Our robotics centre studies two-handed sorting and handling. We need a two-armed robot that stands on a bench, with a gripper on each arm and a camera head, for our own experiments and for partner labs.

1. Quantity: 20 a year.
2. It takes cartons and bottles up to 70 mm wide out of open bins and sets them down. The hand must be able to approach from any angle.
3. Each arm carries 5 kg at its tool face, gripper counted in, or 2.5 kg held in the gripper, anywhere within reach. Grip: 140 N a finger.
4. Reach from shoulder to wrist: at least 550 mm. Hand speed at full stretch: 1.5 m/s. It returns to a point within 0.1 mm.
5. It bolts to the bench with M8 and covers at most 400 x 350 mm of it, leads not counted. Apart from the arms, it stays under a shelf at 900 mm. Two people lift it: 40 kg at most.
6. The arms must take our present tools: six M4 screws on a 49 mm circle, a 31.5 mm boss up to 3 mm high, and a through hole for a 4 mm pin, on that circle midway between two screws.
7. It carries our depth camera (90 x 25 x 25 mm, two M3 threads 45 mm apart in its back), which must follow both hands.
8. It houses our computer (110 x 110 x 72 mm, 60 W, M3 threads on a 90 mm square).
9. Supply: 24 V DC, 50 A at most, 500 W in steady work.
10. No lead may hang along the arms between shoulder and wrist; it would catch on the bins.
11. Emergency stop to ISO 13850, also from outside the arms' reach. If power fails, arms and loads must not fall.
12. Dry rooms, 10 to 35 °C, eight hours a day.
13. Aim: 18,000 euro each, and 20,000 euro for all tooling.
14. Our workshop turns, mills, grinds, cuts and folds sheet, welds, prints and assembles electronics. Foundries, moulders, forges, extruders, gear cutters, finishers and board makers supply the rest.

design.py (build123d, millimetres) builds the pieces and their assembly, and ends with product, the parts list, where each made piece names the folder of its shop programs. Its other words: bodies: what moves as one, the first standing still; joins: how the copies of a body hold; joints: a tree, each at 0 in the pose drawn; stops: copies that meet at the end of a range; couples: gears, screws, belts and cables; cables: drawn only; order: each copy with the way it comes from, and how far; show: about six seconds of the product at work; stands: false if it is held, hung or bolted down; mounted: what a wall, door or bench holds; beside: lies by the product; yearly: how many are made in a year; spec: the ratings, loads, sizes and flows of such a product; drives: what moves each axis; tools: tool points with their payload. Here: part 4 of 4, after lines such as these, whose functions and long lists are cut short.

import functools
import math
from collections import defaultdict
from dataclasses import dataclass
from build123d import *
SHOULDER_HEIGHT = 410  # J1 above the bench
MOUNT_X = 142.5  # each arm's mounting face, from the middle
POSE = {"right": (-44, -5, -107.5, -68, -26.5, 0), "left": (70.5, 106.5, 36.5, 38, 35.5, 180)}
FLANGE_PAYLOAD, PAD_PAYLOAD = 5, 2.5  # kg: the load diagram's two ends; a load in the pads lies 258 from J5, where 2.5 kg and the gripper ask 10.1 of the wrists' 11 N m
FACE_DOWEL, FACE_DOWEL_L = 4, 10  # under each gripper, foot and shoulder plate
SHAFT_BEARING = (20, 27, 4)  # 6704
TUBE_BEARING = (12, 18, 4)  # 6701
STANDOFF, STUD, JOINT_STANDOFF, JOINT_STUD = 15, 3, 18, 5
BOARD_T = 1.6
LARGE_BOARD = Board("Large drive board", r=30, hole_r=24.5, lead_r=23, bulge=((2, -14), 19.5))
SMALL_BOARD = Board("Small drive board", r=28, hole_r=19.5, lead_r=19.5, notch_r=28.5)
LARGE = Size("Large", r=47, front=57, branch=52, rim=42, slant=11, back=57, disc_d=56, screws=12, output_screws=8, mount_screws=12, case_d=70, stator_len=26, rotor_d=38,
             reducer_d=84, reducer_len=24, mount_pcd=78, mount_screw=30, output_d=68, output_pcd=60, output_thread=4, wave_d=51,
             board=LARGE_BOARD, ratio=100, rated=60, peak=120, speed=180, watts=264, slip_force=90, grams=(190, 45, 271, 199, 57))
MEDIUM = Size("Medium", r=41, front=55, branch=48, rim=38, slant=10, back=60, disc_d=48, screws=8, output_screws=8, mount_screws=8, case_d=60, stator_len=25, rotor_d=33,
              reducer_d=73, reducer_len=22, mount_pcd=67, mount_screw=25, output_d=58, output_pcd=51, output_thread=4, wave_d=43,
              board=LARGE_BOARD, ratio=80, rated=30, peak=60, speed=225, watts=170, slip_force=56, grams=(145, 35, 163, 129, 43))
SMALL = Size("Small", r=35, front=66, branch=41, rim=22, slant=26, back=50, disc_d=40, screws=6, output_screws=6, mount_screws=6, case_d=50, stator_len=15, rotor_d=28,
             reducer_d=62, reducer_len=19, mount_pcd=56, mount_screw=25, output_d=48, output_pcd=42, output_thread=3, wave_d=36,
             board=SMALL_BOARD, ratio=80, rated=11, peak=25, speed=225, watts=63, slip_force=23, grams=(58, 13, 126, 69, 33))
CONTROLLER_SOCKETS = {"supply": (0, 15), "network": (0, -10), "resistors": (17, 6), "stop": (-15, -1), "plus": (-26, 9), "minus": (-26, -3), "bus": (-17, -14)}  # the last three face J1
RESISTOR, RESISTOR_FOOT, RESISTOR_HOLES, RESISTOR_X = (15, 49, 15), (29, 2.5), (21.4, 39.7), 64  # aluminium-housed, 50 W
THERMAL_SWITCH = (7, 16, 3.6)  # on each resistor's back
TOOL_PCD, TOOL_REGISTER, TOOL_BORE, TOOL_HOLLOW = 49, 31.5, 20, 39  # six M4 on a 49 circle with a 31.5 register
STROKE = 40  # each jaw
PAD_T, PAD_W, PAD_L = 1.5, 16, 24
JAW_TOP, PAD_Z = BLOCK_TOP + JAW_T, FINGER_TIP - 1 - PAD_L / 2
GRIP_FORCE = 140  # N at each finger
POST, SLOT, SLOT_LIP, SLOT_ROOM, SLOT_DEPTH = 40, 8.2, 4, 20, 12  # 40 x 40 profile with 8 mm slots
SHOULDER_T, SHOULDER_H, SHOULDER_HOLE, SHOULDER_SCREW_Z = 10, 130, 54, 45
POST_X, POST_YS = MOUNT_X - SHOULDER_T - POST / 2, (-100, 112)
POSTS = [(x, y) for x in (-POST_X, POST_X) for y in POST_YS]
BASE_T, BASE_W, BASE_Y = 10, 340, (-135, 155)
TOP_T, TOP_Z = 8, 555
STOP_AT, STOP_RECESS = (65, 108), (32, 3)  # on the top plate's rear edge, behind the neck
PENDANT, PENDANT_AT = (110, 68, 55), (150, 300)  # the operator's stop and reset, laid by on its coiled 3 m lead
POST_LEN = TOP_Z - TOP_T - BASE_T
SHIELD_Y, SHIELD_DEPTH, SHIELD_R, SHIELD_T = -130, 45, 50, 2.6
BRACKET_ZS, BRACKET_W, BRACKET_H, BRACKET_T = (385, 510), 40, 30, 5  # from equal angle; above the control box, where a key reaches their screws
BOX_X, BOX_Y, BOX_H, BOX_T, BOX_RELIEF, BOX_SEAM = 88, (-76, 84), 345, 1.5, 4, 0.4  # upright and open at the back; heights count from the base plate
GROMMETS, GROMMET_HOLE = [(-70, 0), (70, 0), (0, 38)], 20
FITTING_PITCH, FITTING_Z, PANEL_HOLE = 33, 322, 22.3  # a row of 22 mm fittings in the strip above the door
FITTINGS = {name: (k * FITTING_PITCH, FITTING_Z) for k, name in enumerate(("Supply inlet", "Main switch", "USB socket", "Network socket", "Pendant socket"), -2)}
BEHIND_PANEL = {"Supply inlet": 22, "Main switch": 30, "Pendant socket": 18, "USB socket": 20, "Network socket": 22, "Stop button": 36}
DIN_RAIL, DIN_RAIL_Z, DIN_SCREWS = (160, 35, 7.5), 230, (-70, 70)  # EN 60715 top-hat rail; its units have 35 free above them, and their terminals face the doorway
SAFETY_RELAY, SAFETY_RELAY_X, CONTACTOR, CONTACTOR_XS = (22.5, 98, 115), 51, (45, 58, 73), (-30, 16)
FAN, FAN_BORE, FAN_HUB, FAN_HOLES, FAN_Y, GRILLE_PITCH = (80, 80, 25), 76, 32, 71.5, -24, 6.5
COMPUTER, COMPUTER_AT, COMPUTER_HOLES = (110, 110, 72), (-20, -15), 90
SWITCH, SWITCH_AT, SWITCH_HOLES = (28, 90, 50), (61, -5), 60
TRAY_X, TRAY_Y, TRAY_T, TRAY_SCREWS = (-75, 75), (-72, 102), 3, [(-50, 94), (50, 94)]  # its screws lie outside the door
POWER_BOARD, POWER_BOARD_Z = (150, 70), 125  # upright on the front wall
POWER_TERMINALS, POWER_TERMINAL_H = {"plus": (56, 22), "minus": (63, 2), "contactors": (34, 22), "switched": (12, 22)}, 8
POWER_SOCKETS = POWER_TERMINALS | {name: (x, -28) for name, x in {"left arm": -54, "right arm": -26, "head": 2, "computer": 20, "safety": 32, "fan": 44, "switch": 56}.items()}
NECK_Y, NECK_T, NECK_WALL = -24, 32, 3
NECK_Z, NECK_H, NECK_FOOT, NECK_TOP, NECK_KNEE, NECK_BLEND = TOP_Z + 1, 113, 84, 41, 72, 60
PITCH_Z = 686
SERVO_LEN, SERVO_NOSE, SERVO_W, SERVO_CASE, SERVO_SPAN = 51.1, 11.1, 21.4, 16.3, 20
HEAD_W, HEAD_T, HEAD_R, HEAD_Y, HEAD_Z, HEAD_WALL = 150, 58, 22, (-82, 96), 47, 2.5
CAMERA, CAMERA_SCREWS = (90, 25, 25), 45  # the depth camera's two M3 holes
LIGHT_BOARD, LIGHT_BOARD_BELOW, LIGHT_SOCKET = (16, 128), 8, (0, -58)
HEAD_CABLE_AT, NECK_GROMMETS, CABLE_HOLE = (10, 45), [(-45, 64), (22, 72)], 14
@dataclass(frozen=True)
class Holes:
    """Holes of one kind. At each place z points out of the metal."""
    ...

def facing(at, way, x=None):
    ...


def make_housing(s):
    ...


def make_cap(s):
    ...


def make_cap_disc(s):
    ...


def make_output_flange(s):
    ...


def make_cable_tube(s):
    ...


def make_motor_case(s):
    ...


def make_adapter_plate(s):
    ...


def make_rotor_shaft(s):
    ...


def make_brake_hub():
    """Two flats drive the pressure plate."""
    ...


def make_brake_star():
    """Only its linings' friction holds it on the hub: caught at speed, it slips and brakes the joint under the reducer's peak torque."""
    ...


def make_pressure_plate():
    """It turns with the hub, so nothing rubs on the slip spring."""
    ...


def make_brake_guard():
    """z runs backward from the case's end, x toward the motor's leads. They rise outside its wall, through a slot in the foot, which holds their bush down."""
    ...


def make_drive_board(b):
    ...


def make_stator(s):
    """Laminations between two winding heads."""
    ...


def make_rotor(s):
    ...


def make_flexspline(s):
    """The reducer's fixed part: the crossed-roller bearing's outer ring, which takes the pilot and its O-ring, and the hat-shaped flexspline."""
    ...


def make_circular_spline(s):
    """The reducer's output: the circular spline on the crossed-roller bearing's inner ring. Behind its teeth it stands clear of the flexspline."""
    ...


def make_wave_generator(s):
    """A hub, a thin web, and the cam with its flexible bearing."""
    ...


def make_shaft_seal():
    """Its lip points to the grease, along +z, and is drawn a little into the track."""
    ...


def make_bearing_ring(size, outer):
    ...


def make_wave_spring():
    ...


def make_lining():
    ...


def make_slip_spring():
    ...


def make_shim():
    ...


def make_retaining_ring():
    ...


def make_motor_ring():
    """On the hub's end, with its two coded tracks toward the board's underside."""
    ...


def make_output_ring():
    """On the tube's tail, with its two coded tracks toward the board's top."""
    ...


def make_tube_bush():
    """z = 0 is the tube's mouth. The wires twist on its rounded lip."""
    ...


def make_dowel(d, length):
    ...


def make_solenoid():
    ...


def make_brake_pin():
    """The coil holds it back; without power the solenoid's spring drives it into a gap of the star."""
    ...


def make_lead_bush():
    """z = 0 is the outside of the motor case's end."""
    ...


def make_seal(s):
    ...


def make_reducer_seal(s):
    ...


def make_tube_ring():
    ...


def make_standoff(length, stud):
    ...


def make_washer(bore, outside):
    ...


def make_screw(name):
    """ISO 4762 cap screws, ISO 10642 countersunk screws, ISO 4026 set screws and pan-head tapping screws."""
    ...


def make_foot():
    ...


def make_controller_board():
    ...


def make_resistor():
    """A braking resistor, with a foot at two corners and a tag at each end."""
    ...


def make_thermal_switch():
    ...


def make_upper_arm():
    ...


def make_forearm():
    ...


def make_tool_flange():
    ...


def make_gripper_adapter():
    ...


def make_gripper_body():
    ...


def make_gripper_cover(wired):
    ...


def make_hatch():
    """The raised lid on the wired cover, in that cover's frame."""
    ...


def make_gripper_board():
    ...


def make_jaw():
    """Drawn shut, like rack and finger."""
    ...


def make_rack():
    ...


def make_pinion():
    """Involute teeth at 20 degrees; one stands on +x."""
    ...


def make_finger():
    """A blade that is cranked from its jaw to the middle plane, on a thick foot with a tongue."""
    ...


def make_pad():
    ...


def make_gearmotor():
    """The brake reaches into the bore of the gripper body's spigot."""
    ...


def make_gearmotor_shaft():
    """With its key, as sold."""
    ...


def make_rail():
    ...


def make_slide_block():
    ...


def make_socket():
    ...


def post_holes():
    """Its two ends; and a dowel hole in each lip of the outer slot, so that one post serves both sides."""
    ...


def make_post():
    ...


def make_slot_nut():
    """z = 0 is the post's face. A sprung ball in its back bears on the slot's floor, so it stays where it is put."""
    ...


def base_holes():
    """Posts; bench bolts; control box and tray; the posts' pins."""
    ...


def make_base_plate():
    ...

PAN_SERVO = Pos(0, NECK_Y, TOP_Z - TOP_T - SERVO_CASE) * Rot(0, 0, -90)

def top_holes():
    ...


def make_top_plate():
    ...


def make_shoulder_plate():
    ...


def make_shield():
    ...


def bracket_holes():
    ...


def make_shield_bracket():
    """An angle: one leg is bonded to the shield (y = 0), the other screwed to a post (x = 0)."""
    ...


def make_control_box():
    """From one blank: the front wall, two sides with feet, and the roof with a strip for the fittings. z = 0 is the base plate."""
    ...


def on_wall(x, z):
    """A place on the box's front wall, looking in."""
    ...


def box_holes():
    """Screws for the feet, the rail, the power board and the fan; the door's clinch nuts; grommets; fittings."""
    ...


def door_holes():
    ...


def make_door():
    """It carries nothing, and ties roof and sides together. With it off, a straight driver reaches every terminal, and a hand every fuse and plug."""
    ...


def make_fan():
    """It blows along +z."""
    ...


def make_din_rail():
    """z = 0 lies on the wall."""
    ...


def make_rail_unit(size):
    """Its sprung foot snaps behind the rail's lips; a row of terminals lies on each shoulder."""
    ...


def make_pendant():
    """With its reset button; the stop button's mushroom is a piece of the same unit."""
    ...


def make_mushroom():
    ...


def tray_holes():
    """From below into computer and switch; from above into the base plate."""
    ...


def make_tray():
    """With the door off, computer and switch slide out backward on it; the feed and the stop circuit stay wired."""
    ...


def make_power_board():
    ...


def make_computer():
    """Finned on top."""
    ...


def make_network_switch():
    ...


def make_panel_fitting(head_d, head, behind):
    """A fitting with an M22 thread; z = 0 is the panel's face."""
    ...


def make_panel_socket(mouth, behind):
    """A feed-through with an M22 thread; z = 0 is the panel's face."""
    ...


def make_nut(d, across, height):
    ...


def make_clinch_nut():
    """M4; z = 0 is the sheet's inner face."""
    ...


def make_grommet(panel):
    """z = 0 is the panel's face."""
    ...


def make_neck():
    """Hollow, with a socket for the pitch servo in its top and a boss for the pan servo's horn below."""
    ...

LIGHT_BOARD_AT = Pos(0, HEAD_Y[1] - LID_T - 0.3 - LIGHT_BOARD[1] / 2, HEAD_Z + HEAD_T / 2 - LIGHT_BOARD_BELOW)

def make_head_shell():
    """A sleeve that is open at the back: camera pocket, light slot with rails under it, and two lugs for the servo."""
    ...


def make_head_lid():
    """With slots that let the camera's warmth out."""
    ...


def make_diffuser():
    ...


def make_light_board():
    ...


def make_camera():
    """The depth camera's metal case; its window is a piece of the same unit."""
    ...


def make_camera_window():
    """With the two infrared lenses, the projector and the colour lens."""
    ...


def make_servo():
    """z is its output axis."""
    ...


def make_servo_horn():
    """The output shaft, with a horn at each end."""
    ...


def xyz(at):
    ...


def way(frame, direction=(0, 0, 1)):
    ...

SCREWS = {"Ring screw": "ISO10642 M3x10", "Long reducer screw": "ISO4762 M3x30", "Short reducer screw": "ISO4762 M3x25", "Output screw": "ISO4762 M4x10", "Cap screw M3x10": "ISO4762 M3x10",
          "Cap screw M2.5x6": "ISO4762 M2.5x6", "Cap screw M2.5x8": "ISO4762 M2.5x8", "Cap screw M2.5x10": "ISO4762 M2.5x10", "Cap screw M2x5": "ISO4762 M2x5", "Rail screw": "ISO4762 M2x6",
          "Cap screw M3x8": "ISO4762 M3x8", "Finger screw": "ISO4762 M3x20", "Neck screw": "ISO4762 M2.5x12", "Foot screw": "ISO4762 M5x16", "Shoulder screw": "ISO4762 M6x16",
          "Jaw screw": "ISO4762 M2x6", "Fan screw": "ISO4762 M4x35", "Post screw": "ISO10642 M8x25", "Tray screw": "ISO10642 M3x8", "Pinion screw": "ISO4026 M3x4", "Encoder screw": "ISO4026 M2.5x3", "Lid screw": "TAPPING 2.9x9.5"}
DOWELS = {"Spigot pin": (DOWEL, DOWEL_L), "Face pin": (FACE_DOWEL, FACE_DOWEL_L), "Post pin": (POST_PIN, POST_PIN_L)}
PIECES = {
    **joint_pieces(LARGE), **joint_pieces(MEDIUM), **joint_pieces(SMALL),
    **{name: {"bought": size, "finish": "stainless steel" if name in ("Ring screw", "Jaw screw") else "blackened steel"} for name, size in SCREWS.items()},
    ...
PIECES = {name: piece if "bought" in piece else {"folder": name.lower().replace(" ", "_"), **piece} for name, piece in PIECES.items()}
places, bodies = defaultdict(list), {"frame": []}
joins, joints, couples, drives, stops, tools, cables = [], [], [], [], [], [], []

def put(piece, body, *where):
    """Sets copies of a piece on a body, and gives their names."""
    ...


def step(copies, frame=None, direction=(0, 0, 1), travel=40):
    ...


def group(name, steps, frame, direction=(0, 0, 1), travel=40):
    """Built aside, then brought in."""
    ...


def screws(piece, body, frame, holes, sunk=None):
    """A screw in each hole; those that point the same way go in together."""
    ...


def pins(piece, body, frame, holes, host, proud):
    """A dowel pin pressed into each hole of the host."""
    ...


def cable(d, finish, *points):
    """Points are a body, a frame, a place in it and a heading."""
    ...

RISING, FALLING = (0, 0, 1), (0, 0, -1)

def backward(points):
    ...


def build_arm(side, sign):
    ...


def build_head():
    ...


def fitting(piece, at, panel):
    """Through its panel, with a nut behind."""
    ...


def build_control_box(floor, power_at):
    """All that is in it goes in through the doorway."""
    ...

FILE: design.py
def build_robot():
    world, floor = Pos(), Pos(0, 0, BASE_T)
    post_ats = [floor * Pos(x, y) * Rot(0, 0, 180 * (x < 0)) for x, y in POSTS]
    base, posts = put("Base plate", "frame", world), put("Post", "frame", *post_ats)
    post_pins = [s for post, at, (x, _) in zip(posts, post_ats, POSTS) for s in pins("Face pin", "frame", at, Holes([post_holes()[1].places[x > 0]], FACE_DOWEL, 0), [post], FACE_DOWEL_L - SLOT_LIP)]
    shield = put("Shield", "frame", world)
    bracket_ats = [Pos(sign * (POST_X - POST / 2), SHIELD_Y + SHIELD_T, z) * Rot(0, 90 + 90 * sign, 0) for sign in (-1, 1) for z in BRACKET_ZS]
    brackets = put("Shield bracket", "frame", *bracket_ats)
    joins.extend([bracket, shield[0], "glue"] for bracket in brackets)
    nuts = put("Slot nut", "frame", *[facing((sign * (POST_X + POST / 2), y, SHOULDER_HEIGHT + z), (sign, 0, 0), (0, 0, 1)) for sign in (-1, 1) for y in POST_YS for z in (-SHOULDER_SCREW_Z, SHOULDER_SCREW_Z)],
               *[facing((sign * (POST_X - POST / 2), POST_YS[0], z), (-sign, 0, 0), (0, 0, 1)) for sign in (-1, 1) for z in BRACKET_ZS])

    power_at, pendant_at = floor * on_wall(0, POWER_BOARD_Z) * Pos(0, 0, JOINT_STANDOFF), Pos(*PENDANT_AT)
    top, neck_grommet = put("Top plate", "frame", Pos(0, 0, TOP_Z - TOP_T)), put("Neck grommet", "frame", *[Pos(*p, TOP_Z) for p in NECK_GROMMETS])
    stop = fitting("Stop button", Pos(*STOP_AT, TOP_Z - STOP_RECESS[1]), TOP_T - STOP_RECESS[1])
    under, above, neck_at, head_at = build_head()
    (right, right_controller), (left, left_controller) = build_arm("right", -1), build_arm("left", 1)

    tray = [step(put("Tray", "frame", floor)), step(put("Computer", "frame", floor * Pos(*COMPUTER_AT, TRAY_T)) + put("Network switch", "frame", floor * Pos(*SWITCH_AT, TRAY_T)), world, travel=20),
            *screws("Tray screw", "frame", floor, tray_holes()[0])]
    order = [step(base), *pins("Post pin", "frame", world, base_holes()[-1], base, 0), step(posts, world, travel=20), *screws("Post screw", "frame", world, base_holes()[0]), *post_pins,
             *group("control box", build_control_box(floor, power_at), world, travel=POST_LEN), *screws("Output screw", "frame", floor, box_holes()[0]),
             step(nuts, world, travel=POST_LEN), *group("top", [step(top), step(neck_grommet, world, travel=15), *stop, *under], world, travel=60),
             *screws("Post screw", "frame", Pos(0, 0, TOP_Z - TOP_T), top_holes()[0]), *right, *left, *above,
             *group("tray", tray, world, (0, 1, 0), 240), *screws("Tray screw", "frame", floor, tray_holes()[1]),
             step(put("Door", "frame", floor), world, (0, 1, 0), 80), *screws("Output screw", "frame", floor, door_holes()),
             step(put("Pendant", "frame", pendant_at) + put("Pendant mushroom", "frame", pendant_at * Pos(-PENDANT[0] / 4, 0, PENDANT[2])), world),
             *group("shield", [step(shield), step(brackets, world, (0, 1, 0), 20)], world, (0, -1, 0), 60)]
    for at in bracket_ats:  # these screws come in from behind, over the control box
        screw = put("Shoulder screw", "frame", at * bracket_holes().places[0])
        order.append({"put": screw, "path": [way(at, (20, 0, 0)), way(at, (0, 300, 0))]})
    build_body_cables(floor, power_at, right_controller, left_controller, neck_at, head_at)
    return order


def build_body_cables(floor, power_at, right_controller, left_controller, neck_at, head_at):
    """Heights count from the base plate."""
    up, down, ahead, behind, rightward, leftward = RISING, FALLING, (0, -1, 0), (0, 1, 0), (1, 0, 0), (-1, 0, 0)
    red, yellow, blue, black = "#b3261e plastic", "#d8c53a plastic", "#2a4fa0 plastic", "black rubber"
    at = lambda p, heading: ("frame", floor, p, heading)
    socket = lambda name, plug: [("frame", power_at, (*POWER_SOCKETS[name], BOARD_T + z), up) for z in (0, plug)]
    lug = lambda name, lean=0: [("frame", power_at, (*POWER_SOCKETS[name], BOARD_T + POWER_TERMINAL_H), (lean, 1, 0))]  # flat on its terminal, pointing up
    port = lambda k: at((SWITCH_AT[0], SWITCH_AT[1] + 16 * k, TRAY_T + SWITCH[2] - 2), up)
    panel = lambda name, dx=0: at((FITTINGS[name][0] + dx, BOX_Y[1] - BEHIND_PANEL[name], FITTING_Z), ahead)
    computer = lambda x, z: at((x, COMPUTER_AT[1] + COMPUTER[1] / 2, z), behind)
    terminal = lambda x, size, dx, side, row: ("frame", floor * on_wall(x, DIN_RAIL_Z), (-dx, side * size[1] / 2, size[2] - 18 - 14 * row), (0, side, 0))  # wires enter a unit from above or below
    relay = lambda dx, side, row=0: terminal(SAFETY_RELAY_X, SAFETY_RELAY, dx, side, row)
    pole = lambda k, dx, side, row=0: terminal(CONTACTOR_XS[k], CONTACTOR, dx, side, row)
    grommet = lambda k, dx, dy: [at((GROMMETS[k][0] + dx, GROMMETS[k][1] + dy, BOX_H + z), up) for z in (-5, 3)]
    into = lambda *points: backward(list(points))
    top = TOP_Z - BASE_T

    # The feed, 10 mm2 a core, with lugs on the power board's four M5 terminals.
    x, z = FITTINGS["Supply inlet"]
    for dx in (-3.5, 3.5):  # from the supply outside, they hang down behind the rear post
        cable(6, black, at((x + dx, BOX_Y[1] + 20, z), behind), at((-100 + dx, 180, 280), (-0.4, 0.6, -1)), at((-118 + dx, 200, 190), down), at((-112 + dx, 210, 60), (0.1, 0.2, -1)), at((-100 + dx, 280, 3 - BASE_T), behind))
    cable(6, red, panel("Supply inlet", -5), at((-49.5, 31, FITTING_Z), rightward), *into(panel("Main switch", 5)))
    cable(6, red, panel("Main switch", -4), at((-45, 26, 300), (-0.4, -0.6, -1)), at((-58, -6, 240), (0, -0.6, -1)), at((-57, -43, 172), (0, -0.25, -1)), *into(*lug("plus")))
    cable(6, red, *lug("contactors"), *into(pole(0, 0, -1)))
    cable(6, red, pole(0, 0, 1), at((sum(CONTACTOR_XS) / 2, -19.5, 283), rightward), *into(pole(1, 0, 1)))
    cable(6, red, pole(1, -8, -1), *into(*lug("switched")))
    cable(6, black, panel("Supply inlet", 4), at((-64, 34, 300), (-0.1, -0.6, -1)), at((-67, 0, 236), (0, -0.6, -1)), at((-70, -43, 162), (0, -0.25, -1)), *into(*lug("minus", 0.4)))
    # The stop circuit.
    cable(3, black, *socket("safety", 14), at((0, -8, 118), (1, 0.4, 0.5)), at((42, 7, 158), (0.3, 0, 1)), *into(relay(-7, -1, 1)))
    cable(4, yellow, panel("Pendant socket"), at((62, 34, 310), (-0.2, -1, -1)), *into(relay(6, 1)))
    cable(4, yellow, at((*STOP_AT, top - STOP_RECESS[1] - BEHIND_PANEL["Stop button"]), down), at((40, 78, 420), (-0.5, -0.6, -1)), *into(*grommet(2, 3.5, 3)),
          at((26, 33, 310), (1, -0.3, -0.5)), *into(relay(-4, 1)))
    for k in range(2):  # coil and mirror contact
        x = CONTACTOR_XS[k] + 16
        cable(3, yellow, relay(-6 * k, 1, 3 - k), at(((x + SAFETY_RELAY_X) / 2, -32 + 14 * k, 304 - 8 * k), (-1, k - 0.3 - 2.4 * k, 0)), *into(pole(k, 16, 1, 1)))
    x, z = FITTINGS["Pendant socket"]
    inlet, coil_r = PENDANT_AT[0] - PENDANT[0] / 2, 16
    turns = [at((inlet - 70 + 2 * k, PENDANT_AT[1] + coil_r * math.sin(k * math.pi / 2), 3 - BASE_T + coil_r * (1 - math.cos(k * math.pi / 2))), (0.08, math.cos(k * math.pi / 2), math.sin(k * math.pi / 2))) for k in range(17)]
    cable(5, black, at((x, BOX_Y[1] + 20, z), behind), at((x, BOX_Y[1] + 70, z - 50), (0, 0.1, -1)), at((x - 20, BOX_Y[1] + 110, 70), (-0.2, 0.4, -1)), *turns,
          at((inlet - 16, PENDANT_AT[1] + 22, 2), rightward), at((inlet, PENDANT_AT[1] + 20, 5), rightward))
    # Computer, network and fan.
    cable(4, black, *socket("computer", 14), at((-36, 40, 92), (-0.3, 1, -0.2)), at((-46, 70, 66), down), *into(computer(-50, 42)))
    cable(3, black, *socket("switch", 14), at((-40, -8, 86), (1, 0.8, 0)), at((34, 44, 86), (0.6, 1, -0.3)), at((48, 56, 62), (0.2, 0, -1)), at((SWITCH_AT[0] - 6, SWITCH_AT[1] + SWITCH[1] / 2, 42), ahead))
    for wire, apart in ((red, -0.8), (black, 0.8)):
        plug = [("frame", power_at, (POWER_SOCKETS["fan"][0] - apart, POWER_SOCKETS["fan"][1], BOARD_T + z), up) for z in (0, 14)]
        cable(1.4, wire, *plug, at((-66, -22 + apart, 112), (-1, 0, 0.8)), at((-81, -30 + apart, 160), up), at((-80, -50 + apart, 290), up), at((-FAN[0] / 2, FAN_Y - 24 + apart, BOX_H - 10), rightward))
    cable(4, blue, port(2), at((60, 50, 78), (-0.1, 1, 0)), at((38, 73, 68), leftward), *into(computer(16, 60)))
    cable(4, blue, panel("Network socket"), at((48, 45, 304), (0.9, 0, -1)), at((76, 54, 240), down), at((74, 40, 130), (-0.2, -0.4, -1)), *into(port(1)))
    cable(4, black, panel("USB socket"), at((-10, 48, 300), (-0.2, 0, -1)), at((-17, 56, 150), down), at((-26, 68, 82), (-0.3, 0, -1)), *into(computer(-32, 60)))
    for k, (name, controller) in enumerate((("right arm", right_controller), ("left arm", left_controller))):
        sign = 2 * k - 1
        lane = lambda y: [at((sign * 80, y, z), up) for z in (190, 280)]  # up the side wall, clear of the terminals
        plug_in = lambda socket: [("frame", controller, (*CONTROLLER_SOCKETS[socket], z), down) for z in (40, BOARD_T)]
        across = lambda y, z, x=0: [at((x, y, z), (sign, 0, 0))] * (sign < 0)
        cable(8, black, *socket(name, 20), *across(0, 110, -14), *lane(4), *grommet(k, -3.5, -1), *plug_in("supply"))  # two cores of 4 mm2
        cable(4.5, blue, port(-2 + k), *across(-28, 128), *lane(-12), *grommet(k, 3.6, -3), *plug_in("network"))
        cable(3, yellow, relay(7 * k, -1), *across(22, 152), *[at((69, 22, 166), rightward)] * k, *lane(21), *grommet(k, 0.5, 5.3), *plug_in("stop"))
        # The thermal switches on that arm's two braking resistors, in series with one of the relay's channels.
        switch = lambda y: at((sign * (MOUNT_X - SHOULDER_T - RESISTOR[2] - THERMAL_SWITCH[2] / 2), y, SHOULDER_HEIGHT - BASE_T - THERMAL_SWITCH[1] / 2), up)
        cable(2.5, yellow, relay(7 * k, -1, 1), *across(12, 146), *[at((69, 12, 162), rightward)] * k, *lane(13), *grommet(k, 4.3, 2.2), at((sign * 92, 40, 370), (sign, 1.4, 0.3)), switch(RESISTOR_X + 1.5))
        cable(2, yellow, *into(switch(RESISTOR_X - 1.5)), at((sign * 108, 0, 362), ahead), switch(-RESISTOR_X))

    (camera_hole, servo_hole), bottom = NECK_GROMMETS, HEAD_Z - HEAD_T / 2
    cable(4.5, black, computer(-14, 62), at((-13, 60, 84), up), at((-9, 42, 200), up), *grommet(2, -3.5, 0),
          at((27, 60, 430), up), at((9, 62, 490), leftward), at((-9, 63, 470), down), at((-27, 64, 450), leftward), at((*camera_hole, top - 60), up), at((*camera_hole, top + 4), up), at((-37, 54, 602), (0.2, -0.2, 1)), at((-18, 42, 650), (0.6, -0.4, 1)),
          ("head", head_at, (*HEAD_CABLE_AT, bottom - 6), up), ("head", head_at, (*HEAD_CABLE_AT, bottom + 4), up), ("head", head_at, (22, 22, HEAD_Z), (0.4, -1, 0)),
          ("head", head_at, (34, HEAD_Y[0] + CAMERA[1] + 16, HEAD_Z), ahead), ("head", head_at, (34, HEAD_Y[0] + CAMERA[1], HEAD_Z), ahead))  # camera's USB; the loop under the top plate pays out as the head turns
    light, beside = head_at * LIGHT_BOARD_AT, (HEAD_CABLE_AT[0] - 4.5, HEAD_CABLE_AT[1])
    cable(2, "black plastic", ("neck", neck_at, (0, SERVO_W / 2, NECK_H + 6), behind), ("neck", neck_at, (2, NECK_T, NECK_H + 24), up), ("head", head_at, (*beside, bottom - 4), up),
          ("head", head_at, (*beside, bottom + 4), up), ("head", head_at, (0, 10, HEAD_Z - 4), ahead), ("head", light, (*LIGHT_SOCKET, -10), up), ("head", light, (*LIGHT_SOCKET, 0), up))  # 12 V for the light
    tail = SERVO_NOSE - SERVO_LEN
    cable(3, "black plastic", *socket("head", 14), at((0, 6, 104), (0, 1, 0.5)), at((2, 32, 180), (0, 0.15, 1)), *grommet(2, 3.5, -2.5), at((0, 40, top - 70), up), ("frame", PAN_SERVO, (tail, -4, -6), rightward))  # 12 V for the servos
    cable(2.5, yellow, computer(-3, 68), at((-2, 56, 86), up), at((-3, 37, 200), up), *grommet(2, 0, -5), at((-3, 42, top - 70), up), ("frame", PAN_SERVO, (tail, -4, -3), rightward))  # their bus, from the computer's serial port
    cable(3, "black plastic", ("frame", PAN_SERVO, (tail, 4, -6), leftward), at((*servo_hole, top - 12), up), at((*servo_hole, top + 6), up),
          at((servo_hole[0], 62, top + 62), (0, -0.3, 1)), at((servo_hole[0], 42, top + 80), ahead), at((servo_hole[0], 20, top + 58), (0, -0.3, -1)),  # slack for the pan
          ("neck", neck_at, (servo_hole[0], NECK_T / 2 + 6, 40), ahead), ("neck", neck_at, (servo_hole[0], NECK_T / 2 - 4, 40), ahead), ("neck", neck_at, (8, 0, 58), up), ("neck", neck_at, (8, 0, PITCH_Z - NECK_Z + tail), up))


def arm(side, *angles):
    return {f"{side} J{k + 1}": angle for k, angle in enumerate(angles)}


ORDER = build_robot()
OVER_BINS = arm("right", -10, -25, 60, 10, 50, -45) | arm("left", -25, -65, 15, 50, -60, 10)
IN_BINS = arm("right", -20, -15, 25, 70, 40, -80) | arm("left", -10, -80, 25, 60, -45, -45)
SHOW = [
    {"light": True, "seconds": 0.2},
    {"move": OVER_BINS | {"head pan": -20, "head pitch": -15}, "seconds": 1.3},
    {"move": IN_BINS | {"head pitch": -5}, "seconds": 0.8},
    {"move": {"right grip": -170, "left grip": 110}, "seconds": 0.4},
    {"move": OVER_BINS | {"head pan": -8}, "seconds": 0.8},
    {"move": arm("right", -15, -40, -5, 110, 55, -115) | {"head pan": 10, "head pitch": 10}, "seconds": 1.1},
    {"move": {"right grip": 0}, "seconds": 0.4},
    {"move": arm("right", *[0] * 6) | arm("left", *[0] * 6) | {"left grip": 0, "head pan": 0, "head pitch": 0}, "seconds": 1.2},
]

if __name__ == "__main__":
    def copies(name, shape):
        return [place * shape for place in places[name]]

    assembly = Compound(children=[
        *copies("Large housing", make_housing(LARGE)),  # Large housing
        *copies("Large cap", make_cap(LARGE)),  # Large cap
        *copies("Large cap disc", make_cap_disc(LARGE)),  # Large cap disc
        *copies("Large output flange", make_output_flange(LARGE)),  # Large output flange
        *copies("Large cable tube", make_cable_tube(LARGE)),  # Large cable tube
        *copies("Large motor case", make_motor_case(LARGE)),  # Large motor case
        *copies("Large adapter plate", make_adapter_plate(LARGE)),  # Large adapter plate
        *copies("Large rotor shaft", make_rotor_shaft(LARGE)),  # Large rotor shaft
        *copies("Large stator", make_stator(LARGE)),  # Large stator
        *copies("Large rotor", make_rotor(LARGE)),  # Large rotor
        *copies("Large flexspline", make_flexspline(LARGE)),  # Large flexspline
        *copies("Large circular spline", make_circular_spline(LARGE)),  # Large circular spline
        *copies("Large wave generator", make_wave_generator(LARGE)),  # Large wave generator
        *copies("Large seal", make_seal(LARGE)),  # Large seal
        *copies("Large reducer seal", make_reducer_seal(LARGE)),  # Large reducer seal
        *copies("Large slip spring", make_slip_spring()),  # Large slip spring
        *copies("Medium housing", make_housing(MEDIUM)),  # Medium housing
        *copies("Medium cap", make_cap(MEDIUM)),  # Medium cap
        *copies("Medium cap disc", make_cap_disc(MEDIUM)),  # Medium cap disc
        *copies("Medium output flange", make_output_flange(MEDIUM)),  # Medium output flange
        *copies("Medium cable tube", make_cable_tube(MEDIUM)),  # Medium cable tube
        *copies("Medium motor case", make_motor_case(MEDIUM)),  # Medium motor case
        *copies("Medium adapter plate", make_adapter_plate(MEDIUM)),  # Medium adapter plate
        *copies("Medium rotor shaft", make_rotor_shaft(MEDIUM)),  # Medium rotor shaft
        *copies("Medium stator", make_stator(MEDIUM)),  # Medium stator
        *copies("Medium rotor", make_rotor(MEDIUM)),  # Medium rotor
        *copies("Medium flexspline", make_flexspline(MEDIUM)),  # Medium flexspline
        *copies("Medium circular spline", make_circular_spline(MEDIUM)),  # Medium circular spline
        *copies("Medium wave generator", make_wave_generator(MEDIUM)),  # Medium wave generator
        *copies("Medium seal", make_seal(MEDIUM)),  # Medium seal
        *copies("Medium reducer seal", make_reducer_seal(MEDIUM)),  # Medium reducer seal
        *copies("Medium slip spring", make_slip_spring()),  # Medium slip spring
        *copies("Small housing", make_housing(SMALL)),  # Small housing
        *copies("Small cap", make_cap(SMALL)),  # Small cap
        *copies("Small cap disc", make_cap_disc(SMALL)),  # Small cap disc
        *copies("Small output flange", make_output_flange(SMALL)),  # Small output flange
        *copies("Small cable tube", make_cable_tube(SMALL)),  # Small cable tube
        *copies("Small motor case", make_motor_case(SMALL)),  # Small motor case
        *copies("Small adapter plate", make_adapter_plate(SMALL)),  # Small adapter plate
        *copies("Small rotor shaft", make_rotor_shaft(SMALL)),  # Small rotor shaft
        *copies("Small stator", make_stator(SMALL)),  # Small stator
        *copies("Small rotor", make_rotor(SMALL)),  # Small rotor
        *copies("Small flexspline", make_flexspline(SMALL)),  # Small flexspline
        *copies("Small circular spline", make_circular_spline(SMALL)),  # Small circular spline
        *copies("Small wave generator", make_wave_generator(SMALL)),  # Small wave generator
        *copies("Small seal", make_seal(SMALL)),  # Small seal
        *copies("Small reducer seal", make_reducer_seal(SMALL)),  # Small reducer seal
        *copies("Small slip spring", make_slip_spring()),  # Small slip spring
        *copies("Washer M2.5", make_washer(2.7, 6)),  # Washer M2.5
        *copies("Washer M3", make_washer(3.2, 7)),  # Washer M3
        *copies("Brake hub", make_brake_hub()),  # Brake hub

        *copies("Brake star", make_brake_star()),  # Brake star
        *copies("Brake lining", make_lining()),  # Brake lining
        *copies("Pressure plate", make_pressure_plate()),  # Pressure plate
        *copies("Clutch shim", make_shim()),  # Clutch shim
        *copies("Retaining ring", make_retaining_ring()),  # Retaining ring
        *copies("Brake guard", make_brake_guard()),  # Brake guard
        *copies("Shaft seal", make_shaft_seal()),  # Shaft seal
        *copies("Tube ring", make_tube_ring()),  # Tube ring
        *copies("Large drive board", make_drive_board(LARGE_BOARD)),  # Large drive board
        *copies("Small drive board", make_drive_board(SMALL_BOARD)),  # Small drive board
        *copies("Controller board", make_controller_board()),  # Controller board
        *copies("Gripper board", make_gripper_board()),  # Gripper board
        *copies("Power board", make_power_board()),  # Power board
        *copies("Light board", make_light_board()),  # Light board
        *copies("Shaft bearing inner ring", make_bearing_ring(SHAFT_BEARING, outer=False)),  # Shaft bearing inner ring
        *copies("Shaft bearing outer ring", make_bearing_ring(SHAFT_BEARING, outer=True)),  # Shaft bearing outer ring
        *copies("Tube bearing inner ring", make_bearing_ring(TUBE_BEARING, outer=False)),  # Tube bearing inner ring
        *copies("Tube bearing outer ring", make_bearing_ring(TUBE_BEARING, outer=True)),  # Tube bearing outer ring
        *copies("Wave spring", make_wave_spring()),  # Wave spring
        *copies("Motor encoder ring", make_motor_ring()),  # Motor encoder ring
        *copies("Output encoder ring", make_output_ring()),  # Output encoder ring
        *copies("Brake solenoid", make_solenoid()),  # Brake solenoid
        *copies("Brake pin", make_brake_pin()),  # Brake pin
        *copies("Lead bush", make_lead_bush()),  # Lead bush
        *copies("Tube bush", make_tube_bush()),  # Tube bush
        *copies("Standoff", make_standoff(STANDOFF, STUD)),  # Standoff
        *copies("Joint standoff", make_standoff(JOINT_STANDOFF, JOINT_STUD)),  # Joint standoff
        *copies("Braking resistor", make_resistor()),  # Braking resistor
        *copies("Thermal switch", make_thermal_switch()),  # Thermal switch
        *copies("Foot", make_foot()),  # Foot
        *copies("Upper arm", make_upper_arm()),  # Upper arm
        *copies("Forearm", make_forearm()),  # Forearm
        *copies("Tool flange", make_tool_flange()),  # Tool flange
        *copies("Gripper adapter", make_gripper_adapter()),  # Gripper adapter
        *copies("Gripper body", make_gripper_body()),  # Gripper body
        *copies("Gripper cover", make_gripper_cover(wired=False)),  # Gripper cover
        *copies("Wired gripper cover", make_gripper_cover(wired=True)),  # Wired gripper cover
        *copies("Hatch", make_hatch()),  # Hatch
        *copies("Jaw", make_jaw()),  # Jaw
        *copies("Rack", make_rack()),  # Rack
        *copies("Pinion", make_pinion()),  # Pinion
        *copies("Finger", make_finger()),  # Finger
        *copies("Pad", make_pad()),  # Pad
        *copies("Gear motor", make_gearmotor()),  # Gear motor
        *copies("Gear motor shaft", make_gearmotor_shaft()),  # Gear motor shaft
        *copies("Rail", make_rail()),  # Rail
        *copies("Slide block", make_slide_block()),  # Slide block
        *copies("Tool socket", make_socket()),  # Tool socket
        *copies("Base plate", make_base_plate()),  # Base plate
        *copies("Post", make_post()),  # Post
        *copies("Top plate", make_top_plate()),  # Top plate
        *copies("Shoulder plate", make_shoulder_plate()),  # Shoulder plate
        *copies("Slot nut", make_slot_nut()),  # Slot nut
        *copies("Shield", make_shield()),  # Shield
        *copies("Shield bracket", make_shield_bracket()),  # Shield bracket
        *copies("Control box", make_control_box()),  # Control box
        *copies("Door", make_door()),  # Door
        *copies("Fan", make_fan()),  # Fan
        *copies("DIN rail", make_din_rail()),  # DIN rail
        *copies("Safety relay", make_rail_unit(SAFETY_RELAY)),  # Safety relay
        *copies("Contactor", make_rail_unit(CONTACTOR)),  # Contactor
        *copies("Tray", make_tray()),  # Tray
        *copies("Computer", make_computer()),  # Computer
        *copies("Network switch", make_network_switch()),  # Network switch
        *copies("Stop button", make_panel_fitting(40, 32, BEHIND_PANEL["Stop button"])),  # Stop button
        *copies("Pendant", make_pendant()),  # Pendant
        *copies("Pendant mushroom", make_mushroom()),  # Pendant mushroom
        *copies("Supply inlet", make_panel_fitting(27, 20, BEHIND_PANEL["Supply inlet"])),  # Supply inlet
        *copies("Main switch", make_panel_fitting(30, 24, BEHIND_PANEL["Main switch"])),  # Main switch
        *copies("Pendant socket", make_panel_fitting(22, 20, BEHIND_PANEL["Pendant socket"])),  # Pendant socket
        *copies("USB socket", make_panel_socket((9, 3.4), BEHIND_PANEL["USB socket"])),  # USB socket
        *copies("Network socket", make_panel_socket((12, 11), BEHIND_PANEL["Network socket"])),  # Network socket
        *copies("Panel nut", make_nut(22, 27, 4)),  # Panel nut
        *copies("Nut M2.5", make_nut(2.5, 5, 2)),  # Nut M2.5
        *copies("Nut M4", make_nut(4, 7, 3.2)),  # Nut M4
        *copies("Clinch nut", make_clinch_nut()),  # Clinch nut
        *copies("Box grommet", make_grommet(BOX_T)),  # Box grommet
        *copies("Neck grommet", make_grommet(TOP_T)),  # Neck grommet
        *copies("Neck", make_neck()),  # Neck
        *copies("Head shell", make_head_shell()),  # Head shell
        *copies("Head lid", make_head_lid()),  # Head lid
        *copies("Diffuser", make_diffuser()),  # Diffuser
        *copies("Camera", make_camera()),  # Camera
        *copies("Camera window", make_camera_window()),  # Camera window
        *copies("Servo", make_servo()),  # Servo
        *copies("Servo horn", make_servo_horn()),  # Servo horn
        *copies("Ring screw", make_screw(SCREWS["Ring screw"])),  # Ring screw
        *copies("Long reducer screw", make_screw(SCREWS["Long reducer screw"])),  # Long reducer screw
        *copies("Short reducer screw", make_screw(SCREWS["Short reducer screw"])),  # Short reducer screw
        *copies("Output screw", make_screw(SCREWS["Output screw"])),  # Output screw
        *copies("Cap screw M3x10", make_screw(SCREWS["Cap screw M3x10"])),  # Cap screw M3x10
        *copies("Cap screw M2.5x6", make_screw(SCREWS["Cap screw M2.5x6"])),  # Cap screw M2.5x6
        *copies("Cap screw M2.5x8", make_screw(SCREWS["Cap screw M2.5x8"])),  # Cap screw M2.5x8
        *copies("Cap screw M2.5x10", make_screw(SCREWS["Cap screw M2.5x10"])),  # Cap screw M2.5x10
        *copies("Cap screw M2x5", make_screw(SCREWS["Cap screw M2x5"])),  # Cap screw M2x5
        *copies("Rail screw", make_screw(SCREWS["Rail screw"])),  # Rail screw
        *copies("Cap screw M3x8", make_screw(SCREWS["Cap screw M3x8"])),  # Cap screw M3x8
        *copies("Finger screw", make_screw(SCREWS["Finger screw"])),  # Finger screw
        *copies("Neck screw", make_screw(SCREWS["Neck screw"])),  # Neck screw
        *copies("Foot screw", make_screw(SCREWS["Foot screw"])),  # Foot screw
        *copies("Shoulder screw", make_screw(SCREWS["Shoulder screw"])),  # Shoulder screw
        *copies("Jaw screw", make_screw(SCREWS["Jaw screw"])),  # Jaw screw
        *copies("Fan screw", make_screw(SCREWS["Fan screw"])),  # Fan screw
        *copies("Post screw", make_screw(SCREWS["Post screw"])),  # Post screw
        *copies("Tray screw", make_screw(SCREWS["Tray screw"])),  # Tray screw
        *copies("Pinion screw", make_screw(SCREWS["Pinion screw"])),  # Pinion screw
        *copies("Lid screw", make_screw(SCREWS["Lid screw"])),  # Lid screw
        *copies("Encoder screw", make_screw(SCREWS["Encoder screw"])),  # Encoder screw
        *copies("Spigot pin", make_dowel(*DOWELS["Spigot pin"])),  # Spigot pin
        *copies("Face pin", make_dowel(*DOWELS["Face pin"])),  # Face pin
        *copies("Post pin", make_dowel(*DOWELS["Post pin"])),  # Post pin
    ])

product = {
    "name": "Dual-arm tabletop manipulation robot",
    "yearly": 20,
    "pieces": PIECES,
    "bodies": bodies,
    "joins": joins,
    "joints": joints,
    "couples": couples,
    "stops": stops,
    "drives": drives,
    "tools": tools,
    # Rails. 24 V, 50 A from a supply outside: inlet, main switch with its breaker, 10 mm2 cores, the power board's M5 terminals.
    #   24 V, 5 A (F3) for computer, network switch, safety relay and the box's fan, each on its own socket; these stay on in a stop.
    #   24 V, 50 A switched: through both contactors in series, and back to the power board.
    #   24 V, 20 A for each arm, even for a moment: fuse F1 or F2; a resistor and a 0.5 A PTC fuse, which charge the arm's 4.3 mF with 4.5 A until their voltage pulls in K1 or K2 across both.
    #   If a short keeps that relay open, the PTC fuse trips within a second, and what it lets through for good (under 1 A) lies within the resistor's 5 W.
    #   XT60 plugs (30 A, 60 for a moment) and 4 mm2 to the controller; from there lugs on screw terminals. The controller keeps the sum of its drives' currents within this.
    #   12 V, 2 A for the head's servos and light: converter on the power board, on the switched rail; their plug fits no 24 V outlet. 5 V, 0.9 A for the camera: the computer's USB.
    #   5 V for the encoders' sensors and 3.3 V for the logic: each board's own converter.
    #   Braking current: each controller switches its two resistors (1.65 ohm, 100 W; 475 W at 28 V) across the arm's rail, behind the contactors, and has a suppressor diode.
    #   It reads that switch's drain, and reports one that sticks. Each resistor has a thermal switch (thin yellow leads); at 90 C it opens a channel of the safety relay, without any software.
    # Stop, category 1: the top plate's button and the pendant's lie in series in each of the safety relay's two channels. Its instant contacts tell both controllers (yellow leads),
    #   whose drives brake under power; 0.5 s later its delayed contacts drop both contactors, and the brake pins fall in. It closes again only on the pendant's reset button,
    #   and only if both contactors' mirror contacts show that they have opened.
    # J1 to J6, either arm: 24 V (2.5 mm2 as far as J3, then 1.5 mm2) and the CAN pair run from the controller through each cable tube to each drive board.
    #   Motor: that board's three-phase bridge (large 22 A peak, medium 14 A, small 7 A), by the orange lead. Brake solenoid: its low-side switch, by the blue lead, whose three-pole plug fits no CAN socket.
    #   DC link: 330 uF hybrid polymer capacitors for 3.7 A of ripple each; three on a large board (7.7 A at the most), one on a small one (2.5 A at the rated torque).
    #   Each board measures its rail and its bridge's temperature. If power is lost at speed, the pin catches the brake's star, which slips on its hub.
    #   Motor and output encoder rings: one sensor on each side of the board, with no cable. The controller keeps J6's turn in its FRAM, and the brake holds J6 while power is off.
    # Grippers: 24 V and CAN from J6's board by a 3 A fuse, the tool socket and the coiled lead to the gripper board, which ends the bus; motor, encoder and brake by its orange lead.
    # Head: both servos, then the light, on one 12 V lead from the power board; the servos' bus from the computer; the camera on its USB lead. Controllers, computer and the box's network socket: Ethernet through the switch.
    "cables": cables,
    "order": ORDER,
    "show": SHOW,
    "stands": False,
    "mounted": ["Base plate-1"],  # bolted to the bench
    "beside": ["Pendant-1", "Pendant mushroom-1"],
    "spec": {
        "grams": 32000,
        "volts": 24, "watts": 500,
        "mates": [[tool["on"], f"PCD {TOOL_PCD}"] for tool in tools],
        "loads": [{"on": tool["on"], "newtons": 10 * FLANGE_PAYLOAD} for tool in tools] + [{"on": f"Pad-{k + 1}", "newtons": 10 * PAD_PAYLOAD} for k in range(0, len(places["Pad"]), 2)]
                 + [{"on": f"Finger-{k + 1}", "newtons": GRIP_FORCE, "way": way(at, (1, 0, 0)), "at": xyz(at * Pos(PAD_T, 0, PAD_Z))} for k, at in enumerate(places["Finger"])],
        "work": [{"drive": f"{side} grip", "by": "motor", "out": f"{side} jaw A", "travel": STROKE, "newtons": GRIP_FORCE, "rated": 2400} for side in POSE],
    },
}
